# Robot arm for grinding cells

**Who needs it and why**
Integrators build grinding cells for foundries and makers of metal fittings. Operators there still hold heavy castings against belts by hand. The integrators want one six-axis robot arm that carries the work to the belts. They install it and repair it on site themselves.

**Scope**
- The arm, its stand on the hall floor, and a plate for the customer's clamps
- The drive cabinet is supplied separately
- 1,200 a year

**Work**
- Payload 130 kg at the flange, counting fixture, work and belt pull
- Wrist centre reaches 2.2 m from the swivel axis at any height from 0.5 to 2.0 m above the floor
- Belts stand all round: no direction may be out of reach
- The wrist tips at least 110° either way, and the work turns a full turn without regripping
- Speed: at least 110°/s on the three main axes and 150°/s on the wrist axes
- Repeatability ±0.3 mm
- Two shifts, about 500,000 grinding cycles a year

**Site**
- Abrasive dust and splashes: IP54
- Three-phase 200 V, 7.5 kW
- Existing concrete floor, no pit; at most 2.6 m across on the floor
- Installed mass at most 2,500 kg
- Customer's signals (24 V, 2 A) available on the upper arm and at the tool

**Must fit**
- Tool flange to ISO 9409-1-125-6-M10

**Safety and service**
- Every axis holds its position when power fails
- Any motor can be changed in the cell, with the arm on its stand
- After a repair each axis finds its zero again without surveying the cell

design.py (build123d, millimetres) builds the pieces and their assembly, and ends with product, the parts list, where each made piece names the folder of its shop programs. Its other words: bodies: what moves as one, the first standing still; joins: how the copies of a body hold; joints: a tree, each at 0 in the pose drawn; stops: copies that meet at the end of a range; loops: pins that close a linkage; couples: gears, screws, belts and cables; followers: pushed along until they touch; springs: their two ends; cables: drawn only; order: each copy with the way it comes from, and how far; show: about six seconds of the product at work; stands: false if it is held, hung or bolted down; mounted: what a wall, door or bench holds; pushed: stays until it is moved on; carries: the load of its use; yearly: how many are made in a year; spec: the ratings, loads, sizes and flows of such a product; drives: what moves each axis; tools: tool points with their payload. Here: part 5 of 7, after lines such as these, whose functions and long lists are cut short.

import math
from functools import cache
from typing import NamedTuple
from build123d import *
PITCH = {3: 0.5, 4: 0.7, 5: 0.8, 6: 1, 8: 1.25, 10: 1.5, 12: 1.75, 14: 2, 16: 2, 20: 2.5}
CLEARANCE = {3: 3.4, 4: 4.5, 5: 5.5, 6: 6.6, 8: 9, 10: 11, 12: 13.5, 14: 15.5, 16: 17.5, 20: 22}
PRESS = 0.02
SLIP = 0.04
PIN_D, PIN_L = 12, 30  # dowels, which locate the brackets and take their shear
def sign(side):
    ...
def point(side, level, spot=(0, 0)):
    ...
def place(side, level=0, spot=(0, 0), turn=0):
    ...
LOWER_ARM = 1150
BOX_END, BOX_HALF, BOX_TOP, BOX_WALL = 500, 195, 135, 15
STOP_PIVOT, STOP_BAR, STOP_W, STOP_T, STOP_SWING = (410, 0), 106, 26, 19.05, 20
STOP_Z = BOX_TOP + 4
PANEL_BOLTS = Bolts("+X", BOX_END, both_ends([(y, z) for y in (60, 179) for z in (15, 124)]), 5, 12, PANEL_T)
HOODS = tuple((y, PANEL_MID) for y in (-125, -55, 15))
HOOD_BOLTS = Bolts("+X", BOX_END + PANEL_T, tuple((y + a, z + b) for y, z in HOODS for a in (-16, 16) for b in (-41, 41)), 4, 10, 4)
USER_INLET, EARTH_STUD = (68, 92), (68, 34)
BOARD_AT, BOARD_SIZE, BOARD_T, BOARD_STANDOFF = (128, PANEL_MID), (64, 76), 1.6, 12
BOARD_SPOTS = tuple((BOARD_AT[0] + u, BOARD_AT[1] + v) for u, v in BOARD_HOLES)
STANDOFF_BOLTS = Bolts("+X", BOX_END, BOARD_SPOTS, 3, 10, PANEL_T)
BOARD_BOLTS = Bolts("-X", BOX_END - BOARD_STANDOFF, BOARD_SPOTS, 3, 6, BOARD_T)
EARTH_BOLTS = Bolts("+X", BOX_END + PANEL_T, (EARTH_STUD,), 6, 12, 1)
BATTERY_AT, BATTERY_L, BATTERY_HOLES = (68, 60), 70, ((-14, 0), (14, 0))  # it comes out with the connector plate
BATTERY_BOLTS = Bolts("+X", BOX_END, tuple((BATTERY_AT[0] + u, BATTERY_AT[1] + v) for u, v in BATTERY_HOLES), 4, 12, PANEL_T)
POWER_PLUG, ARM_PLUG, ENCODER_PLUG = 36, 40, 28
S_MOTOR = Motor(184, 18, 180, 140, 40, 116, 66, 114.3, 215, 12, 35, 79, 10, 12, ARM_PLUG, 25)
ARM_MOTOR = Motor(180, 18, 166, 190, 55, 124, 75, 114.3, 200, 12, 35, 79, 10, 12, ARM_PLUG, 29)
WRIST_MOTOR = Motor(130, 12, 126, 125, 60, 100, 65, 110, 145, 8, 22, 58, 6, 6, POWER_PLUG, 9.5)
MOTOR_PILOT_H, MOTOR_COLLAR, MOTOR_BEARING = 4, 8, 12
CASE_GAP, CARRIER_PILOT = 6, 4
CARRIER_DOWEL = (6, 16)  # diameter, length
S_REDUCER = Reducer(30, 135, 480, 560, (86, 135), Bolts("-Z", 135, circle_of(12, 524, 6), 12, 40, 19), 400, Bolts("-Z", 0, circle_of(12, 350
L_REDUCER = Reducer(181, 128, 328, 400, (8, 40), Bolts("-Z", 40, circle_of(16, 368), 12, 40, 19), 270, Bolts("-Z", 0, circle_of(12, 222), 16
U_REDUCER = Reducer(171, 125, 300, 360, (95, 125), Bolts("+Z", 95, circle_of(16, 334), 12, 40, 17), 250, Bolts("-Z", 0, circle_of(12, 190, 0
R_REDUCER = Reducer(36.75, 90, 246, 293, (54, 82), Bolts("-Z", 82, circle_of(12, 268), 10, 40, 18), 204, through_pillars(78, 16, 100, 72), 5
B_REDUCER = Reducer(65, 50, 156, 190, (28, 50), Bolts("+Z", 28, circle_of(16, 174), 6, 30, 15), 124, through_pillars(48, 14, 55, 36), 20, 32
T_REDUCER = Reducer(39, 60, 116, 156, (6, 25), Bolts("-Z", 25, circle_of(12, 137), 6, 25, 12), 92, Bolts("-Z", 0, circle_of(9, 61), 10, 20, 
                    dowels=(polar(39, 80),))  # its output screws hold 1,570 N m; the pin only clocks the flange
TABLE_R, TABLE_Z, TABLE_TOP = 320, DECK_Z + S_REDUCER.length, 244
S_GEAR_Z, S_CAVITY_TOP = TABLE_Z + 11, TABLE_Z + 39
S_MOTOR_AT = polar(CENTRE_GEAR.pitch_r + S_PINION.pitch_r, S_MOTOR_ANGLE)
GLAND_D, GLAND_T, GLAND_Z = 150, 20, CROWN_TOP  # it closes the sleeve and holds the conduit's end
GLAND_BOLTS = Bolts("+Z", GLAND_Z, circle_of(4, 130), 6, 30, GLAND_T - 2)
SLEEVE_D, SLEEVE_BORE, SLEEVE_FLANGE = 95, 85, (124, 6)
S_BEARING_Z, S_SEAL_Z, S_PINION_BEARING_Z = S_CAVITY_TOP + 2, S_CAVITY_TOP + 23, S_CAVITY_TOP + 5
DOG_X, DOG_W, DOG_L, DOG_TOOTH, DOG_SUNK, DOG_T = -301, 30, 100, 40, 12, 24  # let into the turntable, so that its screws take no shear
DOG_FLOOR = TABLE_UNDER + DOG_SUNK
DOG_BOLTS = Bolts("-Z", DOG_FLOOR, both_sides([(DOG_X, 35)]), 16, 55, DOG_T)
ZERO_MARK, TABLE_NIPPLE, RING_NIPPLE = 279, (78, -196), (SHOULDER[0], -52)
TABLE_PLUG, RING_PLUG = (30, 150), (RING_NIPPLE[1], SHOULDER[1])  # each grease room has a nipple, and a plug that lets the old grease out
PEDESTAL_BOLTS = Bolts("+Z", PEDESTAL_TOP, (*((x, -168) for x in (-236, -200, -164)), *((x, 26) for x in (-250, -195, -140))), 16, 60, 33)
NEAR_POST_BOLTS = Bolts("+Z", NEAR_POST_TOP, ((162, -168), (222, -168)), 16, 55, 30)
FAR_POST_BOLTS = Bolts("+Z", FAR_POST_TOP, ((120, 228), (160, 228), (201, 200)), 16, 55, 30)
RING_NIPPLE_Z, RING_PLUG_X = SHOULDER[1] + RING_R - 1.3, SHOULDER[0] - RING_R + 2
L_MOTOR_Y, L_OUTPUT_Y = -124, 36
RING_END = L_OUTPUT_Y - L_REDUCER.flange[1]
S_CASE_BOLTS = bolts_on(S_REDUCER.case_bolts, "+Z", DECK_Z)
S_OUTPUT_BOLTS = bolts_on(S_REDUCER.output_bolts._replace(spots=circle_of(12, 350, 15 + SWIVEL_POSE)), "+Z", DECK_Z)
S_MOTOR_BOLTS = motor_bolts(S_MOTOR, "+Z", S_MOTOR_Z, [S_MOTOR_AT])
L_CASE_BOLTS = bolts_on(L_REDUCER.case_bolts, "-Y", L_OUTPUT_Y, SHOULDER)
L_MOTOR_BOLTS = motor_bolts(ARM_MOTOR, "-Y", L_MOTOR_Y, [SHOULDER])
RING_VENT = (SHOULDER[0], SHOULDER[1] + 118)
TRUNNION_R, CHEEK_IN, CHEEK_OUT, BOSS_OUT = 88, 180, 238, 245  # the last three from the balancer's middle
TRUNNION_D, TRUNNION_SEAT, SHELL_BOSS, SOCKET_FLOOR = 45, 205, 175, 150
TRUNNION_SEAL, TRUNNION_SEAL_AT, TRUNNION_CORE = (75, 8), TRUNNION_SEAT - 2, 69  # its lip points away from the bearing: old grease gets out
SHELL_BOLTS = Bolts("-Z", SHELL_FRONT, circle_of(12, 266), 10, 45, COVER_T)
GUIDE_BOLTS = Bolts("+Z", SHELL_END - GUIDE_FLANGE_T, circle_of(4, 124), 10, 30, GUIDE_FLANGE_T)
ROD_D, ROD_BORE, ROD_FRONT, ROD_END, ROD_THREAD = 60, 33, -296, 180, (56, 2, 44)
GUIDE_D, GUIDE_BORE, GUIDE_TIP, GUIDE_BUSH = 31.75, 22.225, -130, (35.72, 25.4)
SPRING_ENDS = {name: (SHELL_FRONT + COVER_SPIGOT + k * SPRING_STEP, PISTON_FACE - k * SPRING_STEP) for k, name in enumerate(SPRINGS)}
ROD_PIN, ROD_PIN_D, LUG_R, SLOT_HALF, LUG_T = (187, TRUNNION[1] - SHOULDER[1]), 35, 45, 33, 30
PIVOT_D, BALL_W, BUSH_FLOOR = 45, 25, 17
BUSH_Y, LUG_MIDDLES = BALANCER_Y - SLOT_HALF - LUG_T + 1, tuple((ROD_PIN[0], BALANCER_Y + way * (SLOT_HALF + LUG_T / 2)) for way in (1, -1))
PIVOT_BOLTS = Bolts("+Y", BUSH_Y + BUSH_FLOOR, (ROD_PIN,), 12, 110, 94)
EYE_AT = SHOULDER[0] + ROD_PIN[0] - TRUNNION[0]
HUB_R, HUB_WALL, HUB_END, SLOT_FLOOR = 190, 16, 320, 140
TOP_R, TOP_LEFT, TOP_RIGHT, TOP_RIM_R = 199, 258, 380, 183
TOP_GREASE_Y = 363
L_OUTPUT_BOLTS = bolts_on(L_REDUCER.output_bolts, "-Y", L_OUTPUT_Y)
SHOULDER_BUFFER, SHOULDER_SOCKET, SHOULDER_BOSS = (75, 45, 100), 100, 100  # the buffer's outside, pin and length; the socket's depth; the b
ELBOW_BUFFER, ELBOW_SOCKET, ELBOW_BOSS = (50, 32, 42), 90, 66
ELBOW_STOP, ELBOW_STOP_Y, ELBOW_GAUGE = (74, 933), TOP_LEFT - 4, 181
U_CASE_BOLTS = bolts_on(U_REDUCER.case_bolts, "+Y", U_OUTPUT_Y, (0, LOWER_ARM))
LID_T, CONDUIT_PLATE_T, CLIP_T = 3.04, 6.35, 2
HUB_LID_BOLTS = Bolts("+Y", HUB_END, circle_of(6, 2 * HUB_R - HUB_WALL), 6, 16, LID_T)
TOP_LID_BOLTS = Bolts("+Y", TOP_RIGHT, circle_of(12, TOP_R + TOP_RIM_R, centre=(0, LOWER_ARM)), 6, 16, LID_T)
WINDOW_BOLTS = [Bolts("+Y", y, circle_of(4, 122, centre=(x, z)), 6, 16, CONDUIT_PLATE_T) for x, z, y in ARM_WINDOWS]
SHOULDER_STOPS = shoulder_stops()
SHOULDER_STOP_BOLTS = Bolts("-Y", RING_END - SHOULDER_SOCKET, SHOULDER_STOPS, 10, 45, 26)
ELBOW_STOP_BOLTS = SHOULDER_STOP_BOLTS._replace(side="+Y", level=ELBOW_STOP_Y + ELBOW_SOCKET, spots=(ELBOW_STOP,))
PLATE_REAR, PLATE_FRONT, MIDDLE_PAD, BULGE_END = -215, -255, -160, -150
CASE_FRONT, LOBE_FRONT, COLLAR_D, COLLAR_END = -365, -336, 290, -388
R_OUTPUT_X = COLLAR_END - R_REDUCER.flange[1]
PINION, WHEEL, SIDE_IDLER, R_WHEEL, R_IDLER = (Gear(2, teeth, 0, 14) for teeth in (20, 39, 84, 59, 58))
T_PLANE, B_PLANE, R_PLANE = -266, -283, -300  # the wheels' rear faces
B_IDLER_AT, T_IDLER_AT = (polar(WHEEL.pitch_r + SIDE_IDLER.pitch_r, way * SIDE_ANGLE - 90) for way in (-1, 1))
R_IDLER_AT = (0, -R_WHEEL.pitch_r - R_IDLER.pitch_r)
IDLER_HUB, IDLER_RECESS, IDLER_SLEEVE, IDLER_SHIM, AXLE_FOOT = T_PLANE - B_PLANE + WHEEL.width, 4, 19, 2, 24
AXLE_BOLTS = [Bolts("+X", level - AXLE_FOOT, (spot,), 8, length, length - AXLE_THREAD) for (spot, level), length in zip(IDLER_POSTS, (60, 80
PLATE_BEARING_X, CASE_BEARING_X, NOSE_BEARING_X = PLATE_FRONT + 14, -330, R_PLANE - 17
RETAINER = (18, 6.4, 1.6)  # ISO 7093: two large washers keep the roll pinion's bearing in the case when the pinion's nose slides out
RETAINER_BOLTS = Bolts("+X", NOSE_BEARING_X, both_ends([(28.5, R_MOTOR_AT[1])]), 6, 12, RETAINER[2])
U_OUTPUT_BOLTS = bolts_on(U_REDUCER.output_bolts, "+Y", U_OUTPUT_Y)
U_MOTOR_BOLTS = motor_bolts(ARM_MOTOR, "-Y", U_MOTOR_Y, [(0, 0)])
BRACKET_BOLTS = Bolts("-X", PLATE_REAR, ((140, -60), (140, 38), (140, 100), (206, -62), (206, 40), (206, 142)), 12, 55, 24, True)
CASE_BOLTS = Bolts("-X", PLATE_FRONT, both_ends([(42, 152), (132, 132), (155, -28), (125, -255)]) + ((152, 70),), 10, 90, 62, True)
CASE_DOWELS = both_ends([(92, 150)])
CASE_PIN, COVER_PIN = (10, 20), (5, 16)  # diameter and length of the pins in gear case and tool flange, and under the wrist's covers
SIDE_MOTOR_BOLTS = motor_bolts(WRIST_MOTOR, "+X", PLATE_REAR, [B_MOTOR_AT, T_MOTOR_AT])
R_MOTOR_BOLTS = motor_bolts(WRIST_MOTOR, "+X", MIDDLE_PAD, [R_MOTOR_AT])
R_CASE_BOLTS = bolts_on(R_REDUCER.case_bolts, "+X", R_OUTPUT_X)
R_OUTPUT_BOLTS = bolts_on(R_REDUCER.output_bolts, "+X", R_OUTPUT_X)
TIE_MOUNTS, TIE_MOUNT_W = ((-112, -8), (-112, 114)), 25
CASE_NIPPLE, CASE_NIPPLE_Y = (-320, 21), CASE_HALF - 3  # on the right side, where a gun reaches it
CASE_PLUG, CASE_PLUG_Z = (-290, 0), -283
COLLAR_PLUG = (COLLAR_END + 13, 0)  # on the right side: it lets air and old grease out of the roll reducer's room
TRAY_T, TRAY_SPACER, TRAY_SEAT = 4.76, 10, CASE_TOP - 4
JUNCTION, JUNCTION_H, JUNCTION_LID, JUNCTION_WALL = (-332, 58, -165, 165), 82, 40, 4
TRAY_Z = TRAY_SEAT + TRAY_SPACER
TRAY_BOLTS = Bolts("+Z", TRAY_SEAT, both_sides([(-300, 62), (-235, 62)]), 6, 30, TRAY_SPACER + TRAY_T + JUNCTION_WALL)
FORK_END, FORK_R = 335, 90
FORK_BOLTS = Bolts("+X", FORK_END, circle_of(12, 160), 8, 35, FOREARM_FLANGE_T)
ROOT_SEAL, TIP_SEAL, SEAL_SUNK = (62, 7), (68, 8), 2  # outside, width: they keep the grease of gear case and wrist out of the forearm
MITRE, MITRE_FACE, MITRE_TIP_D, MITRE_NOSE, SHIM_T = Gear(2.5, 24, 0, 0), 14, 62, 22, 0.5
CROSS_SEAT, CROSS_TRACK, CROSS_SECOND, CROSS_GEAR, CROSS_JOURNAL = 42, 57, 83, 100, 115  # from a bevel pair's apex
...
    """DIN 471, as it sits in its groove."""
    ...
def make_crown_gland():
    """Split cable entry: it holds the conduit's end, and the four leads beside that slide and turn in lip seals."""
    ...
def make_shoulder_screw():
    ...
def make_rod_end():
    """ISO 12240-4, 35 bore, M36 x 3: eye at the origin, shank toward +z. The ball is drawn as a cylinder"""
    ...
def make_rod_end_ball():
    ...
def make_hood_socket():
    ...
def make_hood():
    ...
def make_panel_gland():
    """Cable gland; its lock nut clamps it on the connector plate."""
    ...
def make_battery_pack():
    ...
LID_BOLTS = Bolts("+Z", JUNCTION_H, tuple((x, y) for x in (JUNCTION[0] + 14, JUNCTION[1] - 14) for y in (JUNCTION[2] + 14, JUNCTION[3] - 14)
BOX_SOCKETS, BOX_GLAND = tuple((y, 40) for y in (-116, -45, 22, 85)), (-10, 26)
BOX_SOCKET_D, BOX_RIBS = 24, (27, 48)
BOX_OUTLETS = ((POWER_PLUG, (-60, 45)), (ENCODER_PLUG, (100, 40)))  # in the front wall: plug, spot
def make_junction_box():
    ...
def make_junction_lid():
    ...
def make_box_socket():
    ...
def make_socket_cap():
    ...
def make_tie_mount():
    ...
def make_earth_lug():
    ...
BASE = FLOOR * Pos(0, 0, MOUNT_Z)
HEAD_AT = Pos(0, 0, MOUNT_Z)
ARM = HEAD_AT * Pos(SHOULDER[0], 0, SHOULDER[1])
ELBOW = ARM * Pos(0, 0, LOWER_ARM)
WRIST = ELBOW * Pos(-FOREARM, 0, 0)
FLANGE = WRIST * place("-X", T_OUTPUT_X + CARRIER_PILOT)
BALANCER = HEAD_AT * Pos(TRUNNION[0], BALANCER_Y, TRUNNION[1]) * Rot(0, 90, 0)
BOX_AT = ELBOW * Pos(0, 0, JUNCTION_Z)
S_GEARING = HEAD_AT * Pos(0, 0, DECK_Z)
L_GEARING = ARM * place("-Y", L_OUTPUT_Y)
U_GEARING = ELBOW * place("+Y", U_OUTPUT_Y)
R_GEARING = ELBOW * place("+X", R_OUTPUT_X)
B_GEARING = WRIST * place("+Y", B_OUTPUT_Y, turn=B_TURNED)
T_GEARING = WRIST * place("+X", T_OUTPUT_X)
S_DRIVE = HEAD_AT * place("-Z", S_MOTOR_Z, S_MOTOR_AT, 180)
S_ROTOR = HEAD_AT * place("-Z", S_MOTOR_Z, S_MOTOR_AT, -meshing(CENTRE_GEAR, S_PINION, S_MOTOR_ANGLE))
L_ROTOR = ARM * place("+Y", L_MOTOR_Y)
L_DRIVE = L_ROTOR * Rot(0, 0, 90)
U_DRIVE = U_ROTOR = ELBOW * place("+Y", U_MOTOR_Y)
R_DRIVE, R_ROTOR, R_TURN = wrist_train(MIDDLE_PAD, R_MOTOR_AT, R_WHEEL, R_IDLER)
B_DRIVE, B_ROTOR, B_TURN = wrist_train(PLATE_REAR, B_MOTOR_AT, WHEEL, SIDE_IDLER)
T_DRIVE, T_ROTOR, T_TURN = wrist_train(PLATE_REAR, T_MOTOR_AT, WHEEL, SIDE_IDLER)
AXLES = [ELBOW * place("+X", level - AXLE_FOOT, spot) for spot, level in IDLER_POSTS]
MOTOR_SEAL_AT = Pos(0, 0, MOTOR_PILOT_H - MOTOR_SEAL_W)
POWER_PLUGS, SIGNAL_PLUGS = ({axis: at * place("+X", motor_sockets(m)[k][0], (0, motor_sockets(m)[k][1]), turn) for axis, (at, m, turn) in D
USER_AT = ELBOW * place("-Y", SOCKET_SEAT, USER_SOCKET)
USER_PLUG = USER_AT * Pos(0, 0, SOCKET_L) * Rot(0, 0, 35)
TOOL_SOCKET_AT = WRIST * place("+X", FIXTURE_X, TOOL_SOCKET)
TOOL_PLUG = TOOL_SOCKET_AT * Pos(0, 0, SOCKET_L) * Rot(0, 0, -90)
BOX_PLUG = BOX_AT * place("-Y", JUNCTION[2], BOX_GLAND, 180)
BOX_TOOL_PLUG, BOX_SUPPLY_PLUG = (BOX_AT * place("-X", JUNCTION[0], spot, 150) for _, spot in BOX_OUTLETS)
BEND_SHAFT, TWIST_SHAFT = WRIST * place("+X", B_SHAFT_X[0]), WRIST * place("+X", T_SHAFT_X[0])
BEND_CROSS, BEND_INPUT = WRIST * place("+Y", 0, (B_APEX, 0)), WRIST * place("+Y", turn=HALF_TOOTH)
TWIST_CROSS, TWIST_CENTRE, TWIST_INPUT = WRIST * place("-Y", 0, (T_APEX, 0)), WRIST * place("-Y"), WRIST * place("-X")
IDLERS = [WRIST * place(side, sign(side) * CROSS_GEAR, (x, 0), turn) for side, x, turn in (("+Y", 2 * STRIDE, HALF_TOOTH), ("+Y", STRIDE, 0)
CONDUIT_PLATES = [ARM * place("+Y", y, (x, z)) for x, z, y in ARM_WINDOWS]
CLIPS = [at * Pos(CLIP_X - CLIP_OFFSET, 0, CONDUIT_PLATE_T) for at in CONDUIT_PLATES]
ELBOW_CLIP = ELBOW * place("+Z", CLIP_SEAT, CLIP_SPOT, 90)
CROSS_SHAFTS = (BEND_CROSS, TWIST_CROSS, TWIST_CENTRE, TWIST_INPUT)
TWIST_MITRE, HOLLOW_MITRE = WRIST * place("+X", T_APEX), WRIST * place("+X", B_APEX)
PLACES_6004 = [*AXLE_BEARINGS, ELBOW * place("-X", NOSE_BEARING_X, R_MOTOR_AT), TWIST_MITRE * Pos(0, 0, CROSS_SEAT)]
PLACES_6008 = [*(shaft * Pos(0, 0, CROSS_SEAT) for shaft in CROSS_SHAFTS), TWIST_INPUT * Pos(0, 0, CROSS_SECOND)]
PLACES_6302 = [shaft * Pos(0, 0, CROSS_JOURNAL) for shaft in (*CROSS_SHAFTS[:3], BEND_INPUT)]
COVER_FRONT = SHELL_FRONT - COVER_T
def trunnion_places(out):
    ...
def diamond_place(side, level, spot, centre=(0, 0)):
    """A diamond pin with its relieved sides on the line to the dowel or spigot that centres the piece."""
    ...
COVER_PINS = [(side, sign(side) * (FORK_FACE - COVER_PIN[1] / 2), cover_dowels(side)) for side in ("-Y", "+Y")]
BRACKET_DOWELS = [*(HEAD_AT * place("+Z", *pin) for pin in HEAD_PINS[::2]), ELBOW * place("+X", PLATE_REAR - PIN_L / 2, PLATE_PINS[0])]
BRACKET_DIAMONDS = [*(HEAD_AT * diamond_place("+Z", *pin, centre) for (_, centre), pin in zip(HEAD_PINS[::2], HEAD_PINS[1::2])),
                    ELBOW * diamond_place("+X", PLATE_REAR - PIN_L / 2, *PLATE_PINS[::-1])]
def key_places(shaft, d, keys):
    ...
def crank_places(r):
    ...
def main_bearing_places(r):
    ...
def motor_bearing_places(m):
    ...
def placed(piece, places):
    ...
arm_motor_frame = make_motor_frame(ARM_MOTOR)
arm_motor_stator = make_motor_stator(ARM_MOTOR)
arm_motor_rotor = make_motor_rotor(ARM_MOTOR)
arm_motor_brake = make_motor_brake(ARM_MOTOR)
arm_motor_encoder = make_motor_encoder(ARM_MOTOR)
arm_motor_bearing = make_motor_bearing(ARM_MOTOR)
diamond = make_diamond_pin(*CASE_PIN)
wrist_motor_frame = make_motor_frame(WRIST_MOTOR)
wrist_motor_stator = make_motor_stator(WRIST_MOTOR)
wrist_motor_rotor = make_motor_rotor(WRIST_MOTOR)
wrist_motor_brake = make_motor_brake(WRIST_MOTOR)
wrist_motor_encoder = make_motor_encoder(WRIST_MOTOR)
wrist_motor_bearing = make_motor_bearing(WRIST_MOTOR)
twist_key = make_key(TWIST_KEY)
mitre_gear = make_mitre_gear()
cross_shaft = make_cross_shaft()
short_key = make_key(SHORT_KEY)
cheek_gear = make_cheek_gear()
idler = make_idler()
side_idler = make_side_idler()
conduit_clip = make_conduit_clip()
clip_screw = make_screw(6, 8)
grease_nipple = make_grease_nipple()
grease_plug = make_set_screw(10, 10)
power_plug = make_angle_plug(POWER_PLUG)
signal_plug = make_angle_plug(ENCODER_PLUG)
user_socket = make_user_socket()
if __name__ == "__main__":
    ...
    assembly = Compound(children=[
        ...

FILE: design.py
        BASE * place("+Z", STOP_Z, STOP_PIVOT) * make_stop_bar(),  # Stop bar-1
        BASE * place("+Z", STOP_Z, STOP_PIVOT) * make_shoulder_screw(),  # Stop pivot-1
        BASE * place("+X", BOX_END) * make_connector_plate(),  # Connector plate-1
        *placed(screw_for(PANEL_BOLTS), PANEL_BOLTS.places(BASE)),  # Connector plate screw
        *placed(make_hood_socket(), [BASE * place("+X", HOOD_BOLTS.level, spot) for spot in HOODS]),  # Hood socket
        *placed(make_hood(), [BASE * place("+X", HOOD_BOLTS.level, spot) for spot in HOODS]),  # Hood
        *placed(screw_for(HOOD_BOLTS), HOOD_BOLTS.places(BASE)),  # Hood screw
        BASE * place("+X", BOX_END, USER_INLET) * make_panel_gland(),  # Inlet gland-1
        BASE * place("-X", BOX_END, USER_INLET) * make_nut(24, 3, 20),  # Gland nut-1
        *placed(screw_for(EARTH_BOLTS), EARTH_BOLTS.places(BASE)),  # Earth screw
        BASE * place("+X", EARTH_BOLTS.level, EARTH_STUD, 60) * make_earth_lug(),  # Earth lug-1
        BASE * place("-X", BOX_END, EARTH_STUD) * make_nut(10, 5.2, 6),  # Earth nut-1
        BASE * place("-X", BOX_END - BOARD_STANDOFF, BOARD_AT) * make_battery_board(),  # Battery board-1
        *placed(make_nut(5.5, BOARD_STANDOFF, 3), [BASE * place("-X", BOX_END, spot) for spot in BOARD_SPOTS]),  # Standoff
        *placed(screw_for(STANDOFF_BOLTS), STANDOFF_BOLTS.places(BASE)),  # Standoff screw
        *placed(screw_for(BOARD_BOLTS), BOARD_BOLTS.places(BASE)),  # Board screw
        BASE * place("-X", BOX_END, BATTERY_AT) * make_battery_pack(),  # Battery pack-1
        *placed(screw_for(BATTERY_BOLTS), BATTERY_BOLTS.places(BASE)),  # Battery screw
        S_GEARING * make_reducer_case(S_REDUCER),  # S reducer case-1
        S_GEARING * make_reducer_carrier(S_REDUCER),  # S reducer carrier-1
        *placed(make_reducer_disc(S_REDUCER), [S_GEARING * at for at in disc_places(S_REDUCER)]),  # S reducer disc
        *placed(make_reducer_crank(S_REDUCER), [S_GEARING * at for at in crank_places(S_REDUCER)]),  # S reducer crank
        *placed(make_reducer_bearing(S_REDUCER), [S_GEARING * at for at in main_bearing_places(S_REDUCER)]),  # S main bearing
        S_GEARING * Pos(0, 0, CASE_GAP) * make_reducer_seal(S_REDUCER),  # S reducer seal-1
        S_GEARING * make_s_input_gear(),  # S input gear-1
        *placed(screw_for(S_CASE_BOLTS), S_CASE_BOLTS.places(HEAD_AT)),  # S case screw
        *placed(screw_for(S_OUTPUT_BOLTS), S_OUTPUT_BOLTS.places(BASE)),  # S output screw
        HEAD_AT * make_turntable(),  # Turntable-1
        HEAD_AT * Pos(0, 0, S_GEAR_Z) * make_centre_gear(),  # Centre gear-1
        S_ROTOR * Pos(0, 0, MOTOR_COLLAR) * make_swivel_pinion(),  # Swivel pinion-1
        *placed(screw_for(end_bolt(S_MOTOR)), end_bolt(S_MOTOR).places(S_ROTOR)),  # Swivel pinion screw
        S_ROTOR * Pos(0, 0, MOTOR_COLLAR + CIRCLIP_Z - CIRCLIP_T) * make_circlip(),  # Circlip-1
        HEAD_AT * place("-Z", S_SEAL_Z + 12) * lip_seal(SLEEVE_D - SLIP, 120, 12),  # Sleeve seal-1
        HEAD_AT * place("-Z", DOG_FLOOR, (DOG_X, 0), 90) * make_stop_dog(),  # Stop dog-1
        *placed(screw_for(DOG_BOLTS), DOG_BOLTS.places(HEAD_AT)),  # Dog screw
        HEAD_AT * Pos(0, 0, GLAND_Z) * make_crown_gland(),  # Crown gland-1
        *placed(screw_for(GLAND_BOLTS), GLAND_BOLTS.places(HEAD_AT)),  # Gland screw
        S_DRIVE * make_motor_frame(S_MOTOR),  # Swivel motor frame-1
        S_DRIVE * make_motor_stator(S_MOTOR),  # Swivel motor stator-1
        S_ROTOR * make_motor_rotor(S_MOTOR),  # Swivel motor rotor-1
        S_DRIVE * make_motor_brake(S_MOTOR),  # Swivel motor brake-1
        S_DRIVE * make_motor_encoder(S_MOTOR),  # Swivel motor encoder-1
        *placed(make_motor_bearing(S_MOTOR), [S_DRIVE * at for at in motor_bearing_places(S_MOTOR)]),  # Swivel motor bearing
        S_DRIVE * MOTOR_SEAL_AT * make_motor_seal(S_MOTOR),  # Swivel motor seal-1
        *placed(screw_for(S_MOTOR_BOLTS), S_MOTOR_BOLTS.places(HEAD_AT)),  # S motor screw
        HEAD_AT * make_shoulder_bracket(),  # Shoulder bracket-1
        HEAD_AT * make_trunnion_bracket(),  # Trunnion bracket-1
        *placed(screw_for(PEDESTAL_BOLTS), PEDESTAL_BOLTS.places(HEAD_AT)),  # Pedestal screw
        *placed(screw_for(NEAR_POST_BOLTS), NEAR_POST_BOLTS.places(HEAD_AT)),  # Near post screw
        *placed(screw_for(FAR_POST_BOLTS), FAR_POST_BOLTS.places(HEAD_AT)),  # Far post screw
        *placed(make_shoulder_stop_pin(), [HEAD_AT * place("+Y", RING_END - SHOULDER_SOCKET, spot) for spot in SHOULDER_STOPS]),  # Shoulder stop pin
        *placed(tube(*SHOULDER_BUFFER), [HEAD_AT * place("+Y", RING_END, spot) for spot in SHOULDER_STOPS]),  # Shoulder buffer
        L_GEARING * make_reducer_case(L_REDUCER),  # L reducer case-1
        L_GEARING * make_reducer_carrier(L_REDUCER),  # L reducer carrier-1
        *placed(make_reducer_disc(L_REDUCER), [L_GEARING * at for at in disc_places(L_REDUCER)]),  # L reducer disc
        *placed(make_reducer_crank(L_REDUCER), [L_GEARING * at for at in crank_places(L_REDUCER)]),  # L reducer crank
        *placed(make_reducer_bearing(L_REDUCER), [L_GEARING * at for at in main_bearing_places(L_REDUCER)]),  # L main bearing
        L_GEARING * Pos(0, 0, CASE_GAP) * make_reducer_seal(L_REDUCER),  # L reducer seal-1
        L_GEARING * make_l_input_gear(),  # L input gear-1
        *placed(screw_for(L_CASE_BOLTS), L_CASE_BOLTS.places(HEAD_AT)),  # L case screw
        *placed(screw_for(L_OUTPUT_BOLTS), L_OUTPUT_BOLTS.places(ARM)),  # L output screw
        L_DRIVE * arm_motor_frame,  # Arm motor frame-1
        U_DRIVE * arm_motor_frame,  # Arm motor frame-2
        L_DRIVE * arm_motor_stator,  # Arm motor stator-1
        U_DRIVE * arm_motor_stator,  # Arm motor stator-2
        L_ROTOR * arm_motor_rotor,  # Arm motor rotor-1
        U_ROTOR * arm_motor_rotor,  # Arm motor rotor-2
        L_DRIVE * arm_motor_brake,  # Arm motor brake-1
        U_DRIVE * arm_motor_brake,  # Arm motor brake-2
        L_DRIVE * arm_motor_encoder,  # Arm motor encoder-1
        U_DRIVE * arm_motor_encoder,  # Arm motor encoder-2
        *placed(arm_motor_bearing, [L_DRIVE * at for at in motor_bearing_places(ARM_MOTOR)]),  # Arm motor bearing
        *placed(arm_motor_bearing, [U_DRIVE * at for at in motor_bearing_places(ARM_MOTOR)]),  # Arm motor bearing
        *placed(make_motor_seal(ARM_MOTOR), [at * MOTOR_SEAL_AT for at in (L_DRIVE, U_DRIVE)]),  # Arm motor seal

        *placed(screw_for(L_MOTOR_BOLTS), L_MOTOR_BOLTS.places(HEAD_AT)),  # L motor screw
        *placed(screw_for(U_MOTOR_BOLTS), U_MOTOR_BOLTS.places(ELBOW)),  # U motor screw
        ARM * make_lower_arm(),  # Lower arm-1
        ARM * place("-Y", ELBOW_STOP_Y + ELBOW_SOCKET, ELBOW_STOP) * make_elbow_stop_pin(),  # Elbow stop pin-1
        ARM * place("-Y", ELBOW_STOP_Y, ELBOW_STOP) * tube(*ELBOW_BUFFER),  # Elbow buffer-1
        *placed(screw_for(SHOULDER_STOP_BOLTS), SHOULDER_STOP_BOLTS.places(HEAD_AT) + ELBOW_STOP_BOLTS.places(ARM)),  # Stop pin screw
        ARM * place("+Y", HUB_END) * make_hub_lid(),  # Hub lid-1
        *placed(screw_for(HUB_LID_BOLTS), HUB_LID_BOLTS.places(ARM)),  # Hub lid screw
        ARM * place("+Y", TOP_RIGHT, (0, LOWER_ARM)) * make_elbow_lid(),  # Elbow lid-1
        *placed(screw_for(TOP_LID_BOLTS), TOP_LID_BOLTS.places(ARM)),  # Elbow lid screw
        *placed(make_conduit_plate(), CONDUIT_PLATES),  # Conduit plate
        *placed(screw_for(WINDOW_BOLTS[0]), [at for bolts in WINDOW_BOLTS for at in bolts.places(ARM)]),  # Conduit plate screw
        *placed(conduit_clip, CLIPS),  # Conduit clip
        ELBOW_CLIP * conduit_clip,  # Conduit clip-3
        *placed(clip_screw, [at * Pos(0, 0, CLIP_T) for at in CLIPS]),  # Clip screw
        ELBOW_CLIP * Pos(0, 0, CLIP_T) * clip_screw,  # Clip screw-3
        BALANCER * make_balancer_shell(),  # Balancer shell-1
        BALANCER * Pos(0, 0, COVER_FRONT) * make_balancer_cover(),  # Balancer cover-1
        *placed(screw_for(SHELL_BOLTS), SHELL_BOLTS.places(BALANCER)),  # Balancer cover screw
        BALANCER * Pos(0, 0, COVER_FRONT + COVER_L - ROD_BUSH[1]) * tube(ROD_BUSH[0], ROD_D + PRESS, ROD_BUSH[1]),  # Rod bush-1
        BALANCER * place("-Z", COVER_FRONT + WIPER_FLOOR) * lip_seal(ROD_D - SLIP, *WIPER),  # Rod wiper-1
        BALANCER * Pos(0, 0, GUIDE_FOOT) * make_guide_flange(),  # Guide flange-1
        BALANCER * Pos(0, 0, GUIDE_TIP) * make_guide_tube(),  # Guide tube-1
        *placed(screw_for(GUIDE_BOLTS), GUIDE_BOLTS.places(BALANCER)),  # Guide screw
        BALANCER * Pos(0, 0, ROD_FRONT) * make_pull_rod(),  # Pull rod-1
        BALANCER * Pos(0, 0, PISTON_HUB) * make_piston(),  # Piston-1
        *placed(tube(GUIDE_BUSH[0], GUIDE_D + 2 * SLIP, GUIDE_BUSH[1]), [BALANCER * Pos(0, 0, ROD_END - back) for back in (90, 28)]),  # Guide bush
        BALANCER * Pos(0, 0, SPRING_ENDS["Outer spring"][0]) * make_outer_spring(),  # Outer spring-1
        BALANCER * Pos(0, 0, SPRING_ENDS["Inner spring"][0]) * make_inner_spring(),  # Inner spring-1
        BALANCER * Pos(0, 0, SPRING_ENDS["Core spring"][0]) * make_core_spring(),  # Core spring-1
        BALANCER * Pos(0, 0, EYE_AT) * make_rod_end(),  # Rod end-1
        BALANCER * Pos(0, 0, ROD_FRONT - ROD_NUT_H) * make_nut(55, ROD_NUT_H, EYE_THREAD[0]),  # Rod nut-1
        BALANCER * Pos(0, 0, EYE_AT) * make_rod_end_ball(),  # Rod end ball-1
        ARM * place("+Y", PIVOT_Y, ROD_PIN) * make_pivot_pin(),  # Pivot pin-1
        ARM * place("+Y", BUSH_Y, ROD_PIN) * make_pivot_bush(),  # Pivot bush-1
        *placed(screw_for(PIVOT_BOLTS), PIVOT_BOLTS.places(ARM)),  # Pivot screw
        *placed(make_set_screw(10, 20), [ARM * Pos(*spot, ROD_PIN[1] + (PIVOT_D - SLIP) / 2 + 20) for spot in LUG_MIDDLES]),  # Pin set screw
        *placed(lip_seal(TRUNNION_D - SLIP, *TRUNNION_SEAL), [at * Rot(180, 0, 0) for at in trunnion_places(TRUNNION_SEAL_AT)]),  # Trunnion seal
        *placed(make_trunnion_pin(), trunnion_places(SOCKET_FLOOR)),  # Trunnion pin
        *placed(screw_for(trunnion_bolts(1)), [at for way in (-1, 1) for at in trunnion_bolts(way).places(BALANCER)]),  # Trunnion screw
        *placed(make_trunnion_cap(), trunnion_places(BOSS_OUT - CAP_SPIGOT)),  # Trunnion cap
        *placed(screw_for(cap_bolts(1)), [at for way in (-1, 1) for at in cap_bolts(way).places(HEAD_AT)]),  # Cap screw
        U_GEARING * make_reducer_case(U_REDUCER),  # U reducer case-1
        U_GEARING * make_reducer_carrier(U_REDUCER),  # U reducer carrier-1
        *placed(make_reducer_disc(U_REDUCER), [U_GEARING * at for at in disc_places(U_REDUCER)]),  # U reducer disc
        *placed(make_reducer_crank(U_REDUCER), [U_GEARING * at for at in crank_places(U_REDUCER)]),  # U reducer crank
        *placed(make_reducer_bearing(U_REDUCER), [U_GEARING * at for at in main_bearing_places(U_REDUCER)]),  # U main bearing
        U_GEARING * Pos(0, 0, CASE_GAP) * make_reducer_seal(U_REDUCER),  # U reducer seal-1
        U_GEARING * make_u_input_gear(),  # U input gear-1
        *placed(screw_for(U_CASE_BOLTS), U_CASE_BOLTS.places(ARM)),  # U case screw
        *placed(screw_for(U_OUTPUT_BOLTS), U_OUTPUT_BOLTS.places(ELBOW)),  # U output screw
        *placed(washer_for(U_OUTPUT_BOLTS), U_OUTPUT_BOLTS.seats(ELBOW)),  # U output washer
        ELBOW * make_elbow_bracket(),  # Elbow bracket-1
        ELBOW * make_motor_plate(),  # Motor plate-1
        ELBOW * make_gear_case(),  # Gear case-1
        *placed(screw_for(BRACKET_BOLTS), BRACKET_BOLTS.places(ELBOW)),  # Bracket screw
        *placed(washer_for(BRACKET_BOLTS), BRACKET_BOLTS.seats(ELBOW)),  # Bracket washer
        *placed(screw_for(CASE_BOLTS), CASE_BOLTS.places(ELBOW)),  # Gear case screw
        *placed(washer_for(CASE_BOLTS), CASE_BOLTS.seats(ELBOW)),  # Gear case washer
        ELBOW * place("+X", PLATE_FRONT - CASE_PIN[1] / 2, CASE_DOWELS[0]) * make_dowel(*CASE_PIN),  # Dowel-1
        ELBOW * diamond_place("+X", PLATE_FRONT - CASE_PIN[1] / 2, *CASE_DOWELS[::-1]) * diamond,  # Diamond pin-1
        FLANGE * diamond_place("+Z", FLANGE_L - CASE_PIN[1] / 2, *TOOL_DOWEL) * diamond,  # Diamond pin-2
        R_DRIVE * wrist_motor_frame,  # Wrist motor frame-1
        B_DRIVE * wrist_motor_frame,  # Wrist motor frame-2
        T_DRIVE * wrist_motor_frame,  # Wrist motor frame-3
        R_DRIVE * wrist_motor_stator,  # Wrist motor stator-1
        B_DRIVE * wrist_motor_stator,  # Wrist motor stator-2
        T_DRIVE * wrist_motor_stator,  # Wrist motor stator-3
        R_ROTOR * wrist_motor_rotor,  # Wrist motor rotor-1
        B_ROTOR * wrist_motor_rotor,  # Wrist motor rotor-2
        T_ROTOR * wrist_motor_rotor,  # Wrist motor rotor-3
        R_DRIVE * wrist_motor_brake,  # Wrist motor brake-1
        B_DRIVE * wrist_motor_brake,  # Wrist motor brake-2
        T_DRIVE * wrist_motor_brake,  # Wrist motor brake-3
        R_DRIVE * wrist_motor_encoder,  # Wrist motor encoder-1
        B_DRIVE * wrist_motor_encoder,  # Wrist motor encoder-2
        T_DRIVE * wrist_motor_encoder,  # Wrist motor encoder-3
        *placed(wrist_motor_bearing, [R_DRIVE * at for at in motor_bearing_places(WRIST_MOTOR)]),  # Wrist motor bearing
        *placed(wrist_motor_bearing, [B_DRIVE * at for at in motor_bearing_places(WRIST_MOTOR)]),  # Wrist motor bearing
        *placed(wrist_motor_bearing, [T_DRIVE * at for at in motor_bearing_places(WRIST_MOTOR)]),  # Wrist motor bearing
        *placed(make_motor_seal(WRIST_MOTOR), [at * MOTOR_SEAL_AT for at in (R_DRIVE, B_DRIVE, T_DRIVE)]),  # Wrist motor seal
        *placed(screw_for(SIDE_MOTOR_BOLTS), SIDE_MOTOR_BOLTS.places(ELBOW)),  # Side motor screw
        *placed(screw_for(R_MOTOR_BOLTS), R_MOTOR_BOLTS.places(ELBOW)),  # R motor screw
        R_ROTOR * Pos(0, 0, MOTOR_COLLAR) * make_roll_pinion(),  # Roll pinion-1
        B_ROTOR * Pos(0, 0, MOTOR_COLLAR) * make_bend_pinion(),  # Bend pinion-1
        T_ROTOR * Pos(0, 0, MOTOR_COLLAR) * make_twist_pinion(),  # Twist pinion-1
        *placed(screw_for(end_bolt(WRIST_MOTOR)), [at for rotor in (R_ROTOR, B_ROTOR, T_ROTOR) for at in end_bolt(WRIST_MOTOR).places(rotor)]),  # Pinion screw
        ELBOW * place("-X", R_PLANE, R_IDLER_AT, R_TURN) * make_roll_idler(),  # Roll idler-1
        ELBOW * place("+X", B_PLANE - WHEEL.width, B_IDLER_AT, -B_TURN) * side_idler,  # Side idler-1
        ELBOW * place("-X", T_PLANE, T_IDLER_AT, T_TURN) * side_idler,  # Side idler-2
        AXLES[0] * make_roll_axle(),  # Roll axle-1
        AXLES[0] * Pos(0, 0, AXLE_FOOT) * tube(28, 20.1, IDLER_SHIM),  # Idler shim-1
        *placed(screw_for(AXLE_BOLTS[0]), AXLE_BOLTS[0].places(ELBOW)),  # Roll axle screw
        *placed(make_idler_axle(), AXLES[1:]),  # Idler axle
        *placed(tube(24, 20.2, IDLER_SLEEVE), [at * Pos(0, 0, AXLE_FOOT) for at in AXLES[1:]]),  # Idler sleeve
        *placed(screw_for(AXLE_BOLTS[1]), [at for bolts in AXLE_BOLTS[1:] for at in bolts.places(ELBOW)]),  # Axle screw
        *placed(tube(*RETAINER), [ELBOW * place("+X", NOSE_BEARING_X, spot) for spot in RETAINER_BOLTS.spots]),  # Retainer washer
        *placed(screw_for(RETAINER_BOLTS), RETAINER_BOLTS.places(ELBOW)),  # Retainer screw
        ELBOW * place("-X", R_PLANE) * make_roll_wheel(),  # Roll wheel-1
        ELBOW * place("-X", B_PLANE) * make_bend_wheel(),  # Bend wheel-1
        ELBOW * place("-X", PLATE_BEARING_X) * make_twist_wheel(),  # Twist wheel-1
        R_GEARING * make_reducer_case(R_REDUCER),  # R reducer case-1
        R_GEARING * make_reducer_carrier(R_REDUCER),  # R reducer carrier-1
        *placed(make_reducer_disc(R_REDUCER), [R_GEARING * at for at in disc_places(R_REDUCER)]),  # R reducer disc
        *placed(make_reducer_crank(R_REDUCER), [R_GEARING * at for at in crank_places(R_REDUCER)]),  # R reducer crank
        *placed(make_reducer_bearing(R_REDUCER), [R_GEARING * at for at in main_bearing_places(R_REDUCER)]),  # R main bearing
        R_GEARING * Pos(0, 0, CASE_GAP) * make_reducer_seal(R_REDUCER),  # R reducer seal-1
        R_GEARING * make_r_input_gear(),  # R input gear-1
        *placed(screw_for(R_CASE_BOLTS), R_CASE_BOLTS.places(ELBOW)),  # R case screw
        *placed(screw_for(R_OUTPUT_BOLTS), R_OUTPUT_BOLTS.places(ELBOW)),  # R output screw
        ELBOW * place("-X", R_OUTPUT_X) * make_forearm(),  # Forearm-1
        ELBOW * place("+X", R_OUTPUT_X - ROOT_SEAL[1] - SEAL_SUNK) * lip_seal(B_SHAFT_D, *ROOT_SEAL),  # Root seal-1
        WRIST * place("-X", FORK_END - FOREARM_SPIGOT + TIP_SEAL[1] + SEAL_SUNK) * lip_seal(TRACK_D, *TIP_SEAL),  # Tip seal-1
        WRIST * make_wrist_fork(),  # Wrist fork-1
        *placed(screw_for(FORK_BOLTS), FORK_BOLTS.places(WRIST)),  # Fork screw
        BEND_SHAFT * make_bend_shaft(),  # Bend shaft-1
        TWIST_SHAFT * make_twist_shaft(),  # Twist shaft-1
        WRIST * place("+X", SPACER_X) * make_twist_spacer(),  # Twist spacer-1
        WRIST * place("+X", HOLDER_X) * make_bearing_holder(),  # Bearing holder-1
        *placed(make_key(LONG_KEY), key_places(BEND_SHAFT, B_SHAFT_D, B_SHAFT_KEYS)),  # Long key
        key_places(TWIST_SHAFT, T_SHAFT_D, T_SHAFT_KEYS)[1] * twist_key,  # Twist key-1
        key_places(TWIST_INPUT * Pos(0, 0, MITRE_NOSE), T_SHAFT_D, INPUT_KEYS)[1] * twist_key,  # Twist key-2
        HOLLOW_MITRE * make_hollow_mitre_gear(),  # Hollow mitre gear-1
        HOLLOW_MITRE * Pos(0, 0, B_BEARING - 2 * SHIM_T) * tube(62, 50.1, 2 * SHIM_T),  # Hollow gear shim-1
        BEND_CROSS * mitre_gear,  # Mitre gear-1
        TWIST_CROSS * mitre_gear,  # Mitre gear-2
        TWIST_CENTRE * mitre_gear,  # Mitre gear-3
        TWIST_INPUT * mitre_gear,  # Mitre gear-4
        TWIST_MITRE * mitre_gear,  # Mitre gear-5
        *placed(tube(28, 20.1, SHIM_T), [at * Pos(0, 0, CROSS_SEAT - SHIM_T) for at in (*CROSS_SHAFTS, TWIST_MITRE)]),  # Gear shim
        BEND_CROSS * Pos(0, 0, MITRE_NOSE) * cross_shaft,  # Cross shaft-1
        TWIST_CROSS * Pos(0, 0, MITRE_NOSE) * cross_shaft,  # Cross shaft-2
        TWIST_CENTRE * Pos(0, 0, MITRE_NOSE) * cross_shaft,  # Cross shaft-3
        TWIST_INPUT * Pos(0, 0, MITRE_NOSE) * make_twist_input_shaft(),  # Twist input shaft-1
        *placed(short_key, key_places(BEND_CROSS * Pos(0, 0, MITRE_NOSE), T_SHAFT_D, CROSS_KEYS)),  # Short key
        *placed(short_key, key_places(TWIST_CROSS * Pos(0, 0, MITRE_NOSE), T_SHAFT_D, CROSS_KEYS)),  # Short key
        *placed(short_key, key_places(TWIST_CENTRE * Pos(0, 0, MITRE_NOSE), T_SHAFT_D, CROSS_KEYS)),  # Short key
        key_places(TWIST_INPUT * Pos(0, 0, MITRE_NOSE), T_SHAFT_D, INPUT_KEYS)[0] * short_key,  # Short key-7
        key_places(TWIST_SHAFT, T_SHAFT_D, T_SHAFT_KEYS)[0] * short_key,  # Short key-8
        WRIST * place("-Y", FORK_SEAL_Y) * lip_seal(TRACK_D, *FORK_SEAL),  # Fork seal-1
        WRIST * place("+Y", HAND_BOSS_Y) * lip_seal(BEARINGS["16014"][0], *HAND_SEAL),  # Hand seal-1
        WRIST * place("-Y", BEND_TRUNNION_Y) * make_bend_trunnion(),  # Bend trunnion-1
        *placed(screw_for(TRUNNION_FLANGE_BOLTS), TRUNNION_FLANGE_BOLTS.places(WRIST)),  # Bend trunnion screw
        WRIST * place("+X", THRUST_SLEEVE_X) * make_thrust_sleeve(),  # Thrust sleeve-1
        BEND_CROSS * Pos(0, 0, CROSS_GEAR) * cheek_gear,  # Cheek gear-1
        TWIST_CROSS * Pos(0, 0, CROSS_GEAR) * cheek_gear,  # Cheek gear-2
        TWIST_CENTRE * Pos(0, 0, CROSS_GEAR) * cheek_gear,  # Cheek gear-3
        BEND_INPUT * Pos(0, 0, CROSS_GEAR) * cheek_gear,  # Cheek gear-4
        IDLERS[0] * idler,  # Idler-1
        IDLERS[1] * idler,  # Idler-2
        IDLERS[2] * idler,  # Idler-3
        *placed(make_dowel(12, 30), [at * Pos(0, 0, 3) for at in IDLERS]),  # Idler pin
        WRIST * make_left_wrist_cover(),  # Left wrist cover-1
        WRIST * make_right_wrist_cover(),  # Right wrist cover-1
        *placed(screw_for(LEFT_COVER_BOLTS), LEFT_COVER_BOLTS.places(WRIST)),  # Left cover screw
        *placed(screw_for(RIGHT_COVER_BOLTS), RIGHT_COVER_BOLTS.places(WRIST)),  # Right cover screw
        *placed(make_dowel(*COVER_PIN), [WRIST * place(side, level, spots[0]) for side, level, spots in COVER_PINS]),  # Cover dowel
        *placed(make_diamond_pin(*COVER_PIN), [WRIST * diamond_place(side, level, *spots[::-1]) for side, level, spots in COVER_PINS]),  # Cover diamond pin
        B_GEARING * make_reducer_case(B_REDUCER),  # B reducer case-1
        B_GEARING * make_reducer_carrier(B_REDUCER),  # B reducer carrier-1
        *placed(make_reducer_disc(B_REDUCER), [B_GEARING * at for at in disc_places(B_REDUCER)]),  # B reducer disc
        *placed(make_reducer_crank(B_REDUCER), [B_GEARING * at for at in crank_places(B_REDUCER)]),  # B reducer crank
        *placed(make_reducer_bearing(B_REDUCER), [B_GEARING * at for at in main_bearing_places(B_REDUCER)]),  # B main bearing
        B_GEARING * Pos(0, 0, CASE_GAP) * make_reducer_seal(B_REDUCER),  # B reducer seal-1
        BEND_INPUT * Pos(0, 0, B_OUTPUT_Y) * make_b_input_gear(),  # B input gear-1
        *placed(screw_for(B_CASE_BOLTS), B_CASE_BOLTS.places(WRIST)),  # B case screw
        *placed(screw_for(B_OUTPUT_BOLTS), B_OUTPUT_BOLTS.places(WRIST)),  # B output screw
        WRIST * make_hand(),  # Hand-1
        T_GEARING * make_reducer_case(T_REDUCER),  # T reducer case-1
        T_GEARING * make_reducer_carrier(T_REDUCER),  # T reducer carrier-1
        *placed(make_reducer_disc(T_REDUCER), [T_GEARING * at for at in disc_places(T_REDUCER)]),  # T reducer disc
        *placed(make_reducer_crank(T_REDUCER), [T_GEARING * at for at in crank_places(T_REDUCER)]),  # T reducer crank
        *placed(make_reducer_bearing(T_REDUCER), [T_GEARING * at for at in main_bearing_places(T_REDUCER)]),  # T main bearing
        T_GEARING * Pos(0, 0, CASE_GAP) * make_reducer_seal(T_REDUCER),  # T reducer seal-1
        T_GEARING * make_t_input_gear(),  # T input gear-1
        *placed(screw_for(T_CASE_BOLTS), T_CASE_BOLTS.places(WRIST)),  # T case screw
        *placed(screw_for(T_OUTPUT_BOLTS), T_OUTPUT_BOLTS.places(WRIST)),  # T output screw
        T_GEARING * diamond_place("+Z", -CARRIER_DOWEL[1] / 2, *T_REDUCER.dowels) * make_diamond_pin(*CARRIER_DOWEL),  # Flange diamond pin-1
        FLANGE * make_tool_flange(),  # Tool flange-1
        FLANGE * Pos(0, 0, FLANGE_L - ADAPTER_SPIGOT) * make_adapter(),  # Adapter-1
        *placed(screw_for(TOOL_BOLTS), TOOL_BOLTS.places(WRIST)),  # Tool screw
        WRIST * place("+X", FIXTURE_X - FIXTURE_WEB) * make_fixture_plate(),  # Fixture plate-1
        *placed(screw_for(FIXTURE_BOLTS), FIXTURE_BOLTS.places(WRIST)),  # Fixture screw
        HEAD_AT * Pos(0, 0, S_BEARING_Z) * bearing_ring("6824", True),  # Bearing 6824 outer-1
        HEAD_AT * Pos(0, 0, S_BEARING_Z) * bearing_ring("6824", False),  # Bearing 6824 inner-1
        HEAD_AT * place("+Z", S_PINION_BEARING_Z, S_MOTOR_AT) * bearing_ring("6011", True),  # Bearing 6011 outer-1
        HEAD_AT * place("+Z", S_PINION_BEARING_Z, S_MOTOR_AT) * bearing_ring("6011", False),  # Bearing 6011 inner-1
        *placed(bearing_ring("22209", True), trunnion_places(TRUNNION_SEAT)),  # Bearing 22209 outer
        *placed(bearing_ring("22209", False), trunnion_places(TRUNNION_SEAT)),  # Bearing 22209 inner
        ELBOW * place("-X", PLATE_BEARING_X) * bearing_ring("6007", True),  # Bearing 6007 outer-1
        ELBOW * place("-X", PLATE_BEARING_X) * bearing_ring("6007", False),  # Bearing 6007 inner-1
        ELBOW * place("-X", B_PLANE) * bearing_ring("6907", True),  # Bearing 6907 outer-1
        ELBOW * place("-X", B_PLANE) * bearing_ring("6907", False),  # Bearing 6907 inner-1
        ELBOW * place("-X", R_PLANE) * bearing_ring("6911", True),  # Bearing 6911 outer-1
        ELBOW * place("-X", R_PLANE) * bearing_ring("6911", False),  # Bearing 6911 inner-1
        ELBOW * place("-X", CASE_BEARING_X) * bearing_ring("6014", True),  # Bearing 6014 outer-1
        ELBOW * place("-X", CASE_BEARING_X) * bearing_ring("6014", False),  # Bearing 6014 inner-1
        WRIST * place("-X", TWIST_BEARING_X) * bearing_ring("6804", True),  # Bearing 6804 outer-1
        WRIST * place("-X", TWIST_BEARING_X) * bearing_ring("6804", False),  # Bearing 6804 inner-1
        *placed(bearing_ring("6004", True), PLACES_6004),  # Bearing 6004 outer
        *placed(bearing_ring("6004", False), PLACES_6004),  # Bearing 6004 inner
        HOLLOW_MITRE * Pos(0, 0, B_BEARING) * bearing_ring("6010", True),  # Bearing 6010 outer-1
        HOLLOW_MITRE * Pos(0, 0, B_BEARING) * bearing_ring("6010", False),  # Bearing 6010 inner-1
        *placed(bearing_ring("6008", True), PLACES_6008),  # Bearing 6008 outer
        *placed(bearing_ring("6008", False), PLACES_6008),  # Bearing 6008 inner
        WRIST * place("-Y", -CROSS_TRACK) * bearing_ring("16014", True),  # Bearing 16014 outer-1
        WRIST * place("-Y", -CROSS_TRACK) * bearing_ring("16014", False),  # Bearing 16014 inner-1
        *placed(bearing_ring("6302", True), PLACES_6302),  # Bearing 6302 outer
        *placed(bearing_ring("6302", False), PLACES_6302),  # Bearing 6302 inner
        *placed(bearing_ring("6201", True), [at * Pos(0, 0, 4) for at in IDLERS]),  # Bearing 6201 outer
        *placed(bearing_ring("6201", False), [at * Pos(0, 0, 4) for at in IDLERS]),  # Bearing 6201 inner
        HEAD_AT * place("+Z", TABLE_TOP, TABLE_NIPPLE) * grease_nipple,  # Grease nipple-1
        HEAD_AT * place("+Z", RING_NIPPLE_Z, RING_NIPPLE) * grease_nipple,  # Grease nipple-2
        *placed(grease_nipple, trunnion_places(BOSS_OUT - CAP_SPIGOT + CAP_FACE)),  # Grease nipple

        ELBOW * place("+Y", CASE_NIPPLE_Y, CASE_NIPPLE) * grease_nipple,  # Grease nipple-5
        WRIST * place("-Y", *WRIST_PORTS["-Y"]) * grease_nipple,  # Grease nipple-6
        ARM * place("+Z", LOWER_ARM + TOP_R, (0, TOP_GREASE_Y)) * grease_nipple,  # Grease nipple-7
        WRIST * place("+Z", HAND_HUB_R) * grease_nipple,  # Grease nipple-8
        HEAD_AT * place("+Z", TABLE_TOP, TABLE_PLUG) * grease_plug,  # Grease plug-1
        HEAD_AT * place("-X", RING_PLUG_X, RING_PLUG) * grease_plug,  # Grease plug-2
        ARM * place("-X", -TOP_R, (TOP_GREASE_Y, LOWER_ARM)) * grease_plug,  # Grease plug-3
        ELBOW * place("-Z", CASE_PLUG_Z, CASE_PLUG) * grease_plug,  # Grease plug-4
        WRIST * place("+Y", *WRIST_PORTS["+Y"]) * grease_plug,  # Grease plug-5
        WRIST * place("-Z", -HAND_R, HAND_PLUG) * grease_plug,  # Grease plug-6
        HEAD_AT * place("-Y", L_MOTOR_Y, RING_VENT) * grease_plug,  # Grease plug-7
        ELBOW * place("+Y", COLLAR_D / 2, COLLAR_PLUG) * grease_plug,  # Grease plug-8
        *placed(make_dowel(PIN_D, PIN_L), BRACKET_DOWELS),  # Bracket dowel
        *placed(make_diamond_pin(PIN_D, PIN_L), BRACKET_DIAMONDS),  # Bracket diamond pin
        *placed(make_angle_plug(ARM_PLUG), [POWER_PLUGS[axis] for axis in "SLU"]),  # Arm power plug
        POWER_PLUGS["R"] * power_plug,  # Power plug-1
        POWER_PLUGS["B"] * power_plug,  # Power plug-2
        POWER_PLUGS["T"] * power_plug,  # Power plug-3
        USER_PLUG * power_plug,  # Power plug-4
        TOOL_PLUG * power_plug,  # Power plug-5
        BOX_TOOL_PLUG * power_plug,  # Power plug-6
        SIGNAL_PLUGS["S"] * signal_plug,  # Signal plug-1
        SIGNAL_PLUGS["L"] * signal_plug,  # Signal plug-2
        SIGNAL_PLUGS["U"] * signal_plug,  # Signal plug-3
        SIGNAL_PLUGS["R"] * signal_plug,  # Signal plug-4
        SIGNAL_PLUGS["B"] * signal_plug,  # Signal plug-5
        SIGNAL_PLUGS["T"] * signal_plug,  # Signal plug-6
        BOX_PLUG * signal_plug,  # Signal plug-7
        BOX_SUPPLY_PLUG * signal_plug,  # Signal plug-8
        USER_AT * user_socket,  # User socket-1
        TOOL_SOCKET_AT * user_socket,  # User socket-2
        *placed(make_tie_mount(), [ELBOW * place("+X", BULGE_END, spot) for spot in TIE_MOUNTS]),  # Tie mount
        *placed(tube(14, CLEARANCE[6], TRAY_SPACER), [ELBOW * place("+Z", TRAY_SEAT, spot) for spot in TRAY_BOLTS.spots]),  # Tray spacer
        ELBOW * Pos(0, 0, TRAY_Z) * make_box_tray(),  # Box tray-1
        BOX_AT * make_junction_box(),  # Junction box-1
        BOX_AT * make_junction_lid(),  # Junction lid-1
        *placed(screw_for(TRAY_BOLTS), TRAY_BOLTS.places(ELBOW)),  # Tray screw
        *placed(screw_for(LID_BOLTS), LID_BOLTS.places(BOX_AT)),  # Lid screw
        *placed(make_box_socket(), [BOX_AT * place("+X", JUNCTION[1], spot) for spot in BOX_SOCKETS]),  # Box socket
        BOX_AT * place("+X", JUNCTION[1] + 3, BOX_SOCKETS[1]) * make_socket_cap(),  # Socket cap-1
    ])


# ================================================================ product
BLUE, BLACK, WHITE, OLIVE, MOTOR_BLACK = "#5aa6ee paint", "#262628 paint", "#e4e4e0 paint", "#6a6c52 paint", "#2e2c2c paint"
# The aluminium castings are solution-treated and aged to T6 before they are machined.
GEAR_STEEL = "alloy steel 42CrMo4"  # hobbed quenched and tempered, then nitrided, which leaves the teeth as they were cut
HOOD_NAME = "heavy-duty connector, bulkhead socket with latched hood and conduit fitting, power contacts 500 V 100 A"
BEVEL_NAME = "straight mitre gear, hardened and lapped, module 2.5, 24 teeth, bored to order"
ROD_END_NAME = "spherical plain rod end 35, M36 x 3, 80 kN, PTFE-lined, maintenance-free, with two seals"
BOX_NAME = "junction box 390 x 330 x 122, IP65"
MOTOR_NAMES = {S_MOTOR: "AC servo motor, flat, 200 V 4.5 kW, 28.4 N m, 71 at peak, to 4000 rpm, 24 V brake, absolute encoder, with shaft seal",
               ARM_MOTOR: "AC servo motor 200 V 4.5 kW, 28.4 N m, 71 at peak, to 4000 rpm, 24 V brake, absolute encoder, with shaft seal",
               WRIST_MOTOR: "AC servo motor 200 V 1.3 kW, 8.3 N m, 21 at peak, to 4000 rpm, 24 V brake, absolute encoder, with shaft seal"}
REDUCERS = dict(zip("SLURBT", (S_REDUCER, L_REDUCER, U_REDUCER, R_REDUCER, B_REDUCER, T_REDUCER)))


def made(folder, material, finish, threads=None):
    return {"folder": folder, "material": material, "finish": finish} | ({"threads": threads} if threads else {})


def bought(name, finish, grams, threads=None):
    return {"bought": name, "finish": finish, "grams": round(grams)} | ({"threads": threads} if threads else {})


def screw(bolts):
    return {"bought": f"ISO4762 M{bolts.size}x{bolts.length}"}


def bearing(name):
    bore, outside, width = BEARINGS[name]
    kind = "spherical roller bearing" if name.startswith("22") else "ball bearing"
    return bought(f"{kind} {name}{'' if name in OPEN_BEARINGS else '-2RS'}{RADIAL_PLAY.get(name, '')}, {bore} x {outside} x {width}", "ground steel", 0.0021 * (outside ** 2 - bore ** 2) * width) | {"material": "bearing steel"}


def washer(bolts):
    return {"bought": f"ISO7089 M{bolts.size}"}


def diamond_pin(d, length):
    return bought(f"diamond locating pin {d} x {length}, shank f7, hardened and ground", "ground steel", 0.0045 * d ** 2 * length) | {"material": "bearing steel"}


def shaft_seal(shaft, outside, width):
    return bought(f"rotary shaft seal {shaft} x {outside} x {width}, type A", "black rubber", 0.0011 * (outside ** 2 - shaft ** 2) * width) | {"material": "rubber NBR"}


def buffer(outside, bore, length):
    return bought(f"polyurethane hollow spring {outside} x {bore} x {length}, 90 Shore A", "black rubber", 0.00095 * (outside ** 2 - bore ** 2) * length) | {"material": "TPU"}


def thread(male, d, pitch, start, end, side="+Z", spot=(0, 0)):
    return [{"male": male, "d": d, "pitch": pitch, "from": list(point(side, start, spot)), "to": list(point(side, end, spot))}]


def tapped_holes(bolts):
    f = bolts.tapped()[0]
    return [t for spot in f.spots for t in thread(False, f.d, PITCH[f.d], f.level, f.level - sign(f.side) * f.thread, f.side, spot)]


def socket_thread(m, k):
    x, z = motor_sockets(m)[k]
    return thread(False, (m.plug, ENCODER_PLUG)[k] - 8, 1.5, x, x - 10, "+X", (0, z))


def shaft_thread(m):
    return thread(False, m.end_screw, PITCH[m.end_screw], m.shaft, m.shaft - 2.5 * m.end_screw)


def box_threads():
    sockets = [t for spot in BOX_SOCKETS for t in thread(False, BOX_SOCKET_D, 1.5, JUNCTION[1], JUNCTION[1] - JUNCTION_WALL, "+X", spot)]
    outlets = [t for plug, spot in BOX_OUTLETS for t in thread(False, plug - 8, 1.5, JUNCTION[0], JUNCTION[0] + JUNCTION_WALL, "-X", spot)]
    return tapped_holes(LID_BOLTS) + sockets + outlets + thread(False, ENCODER_PLUG - 8, 1.5, JUNCTION[2], JUNCTION[2] + JUNCTION_WALL, "-Y", BOX_GLAND)
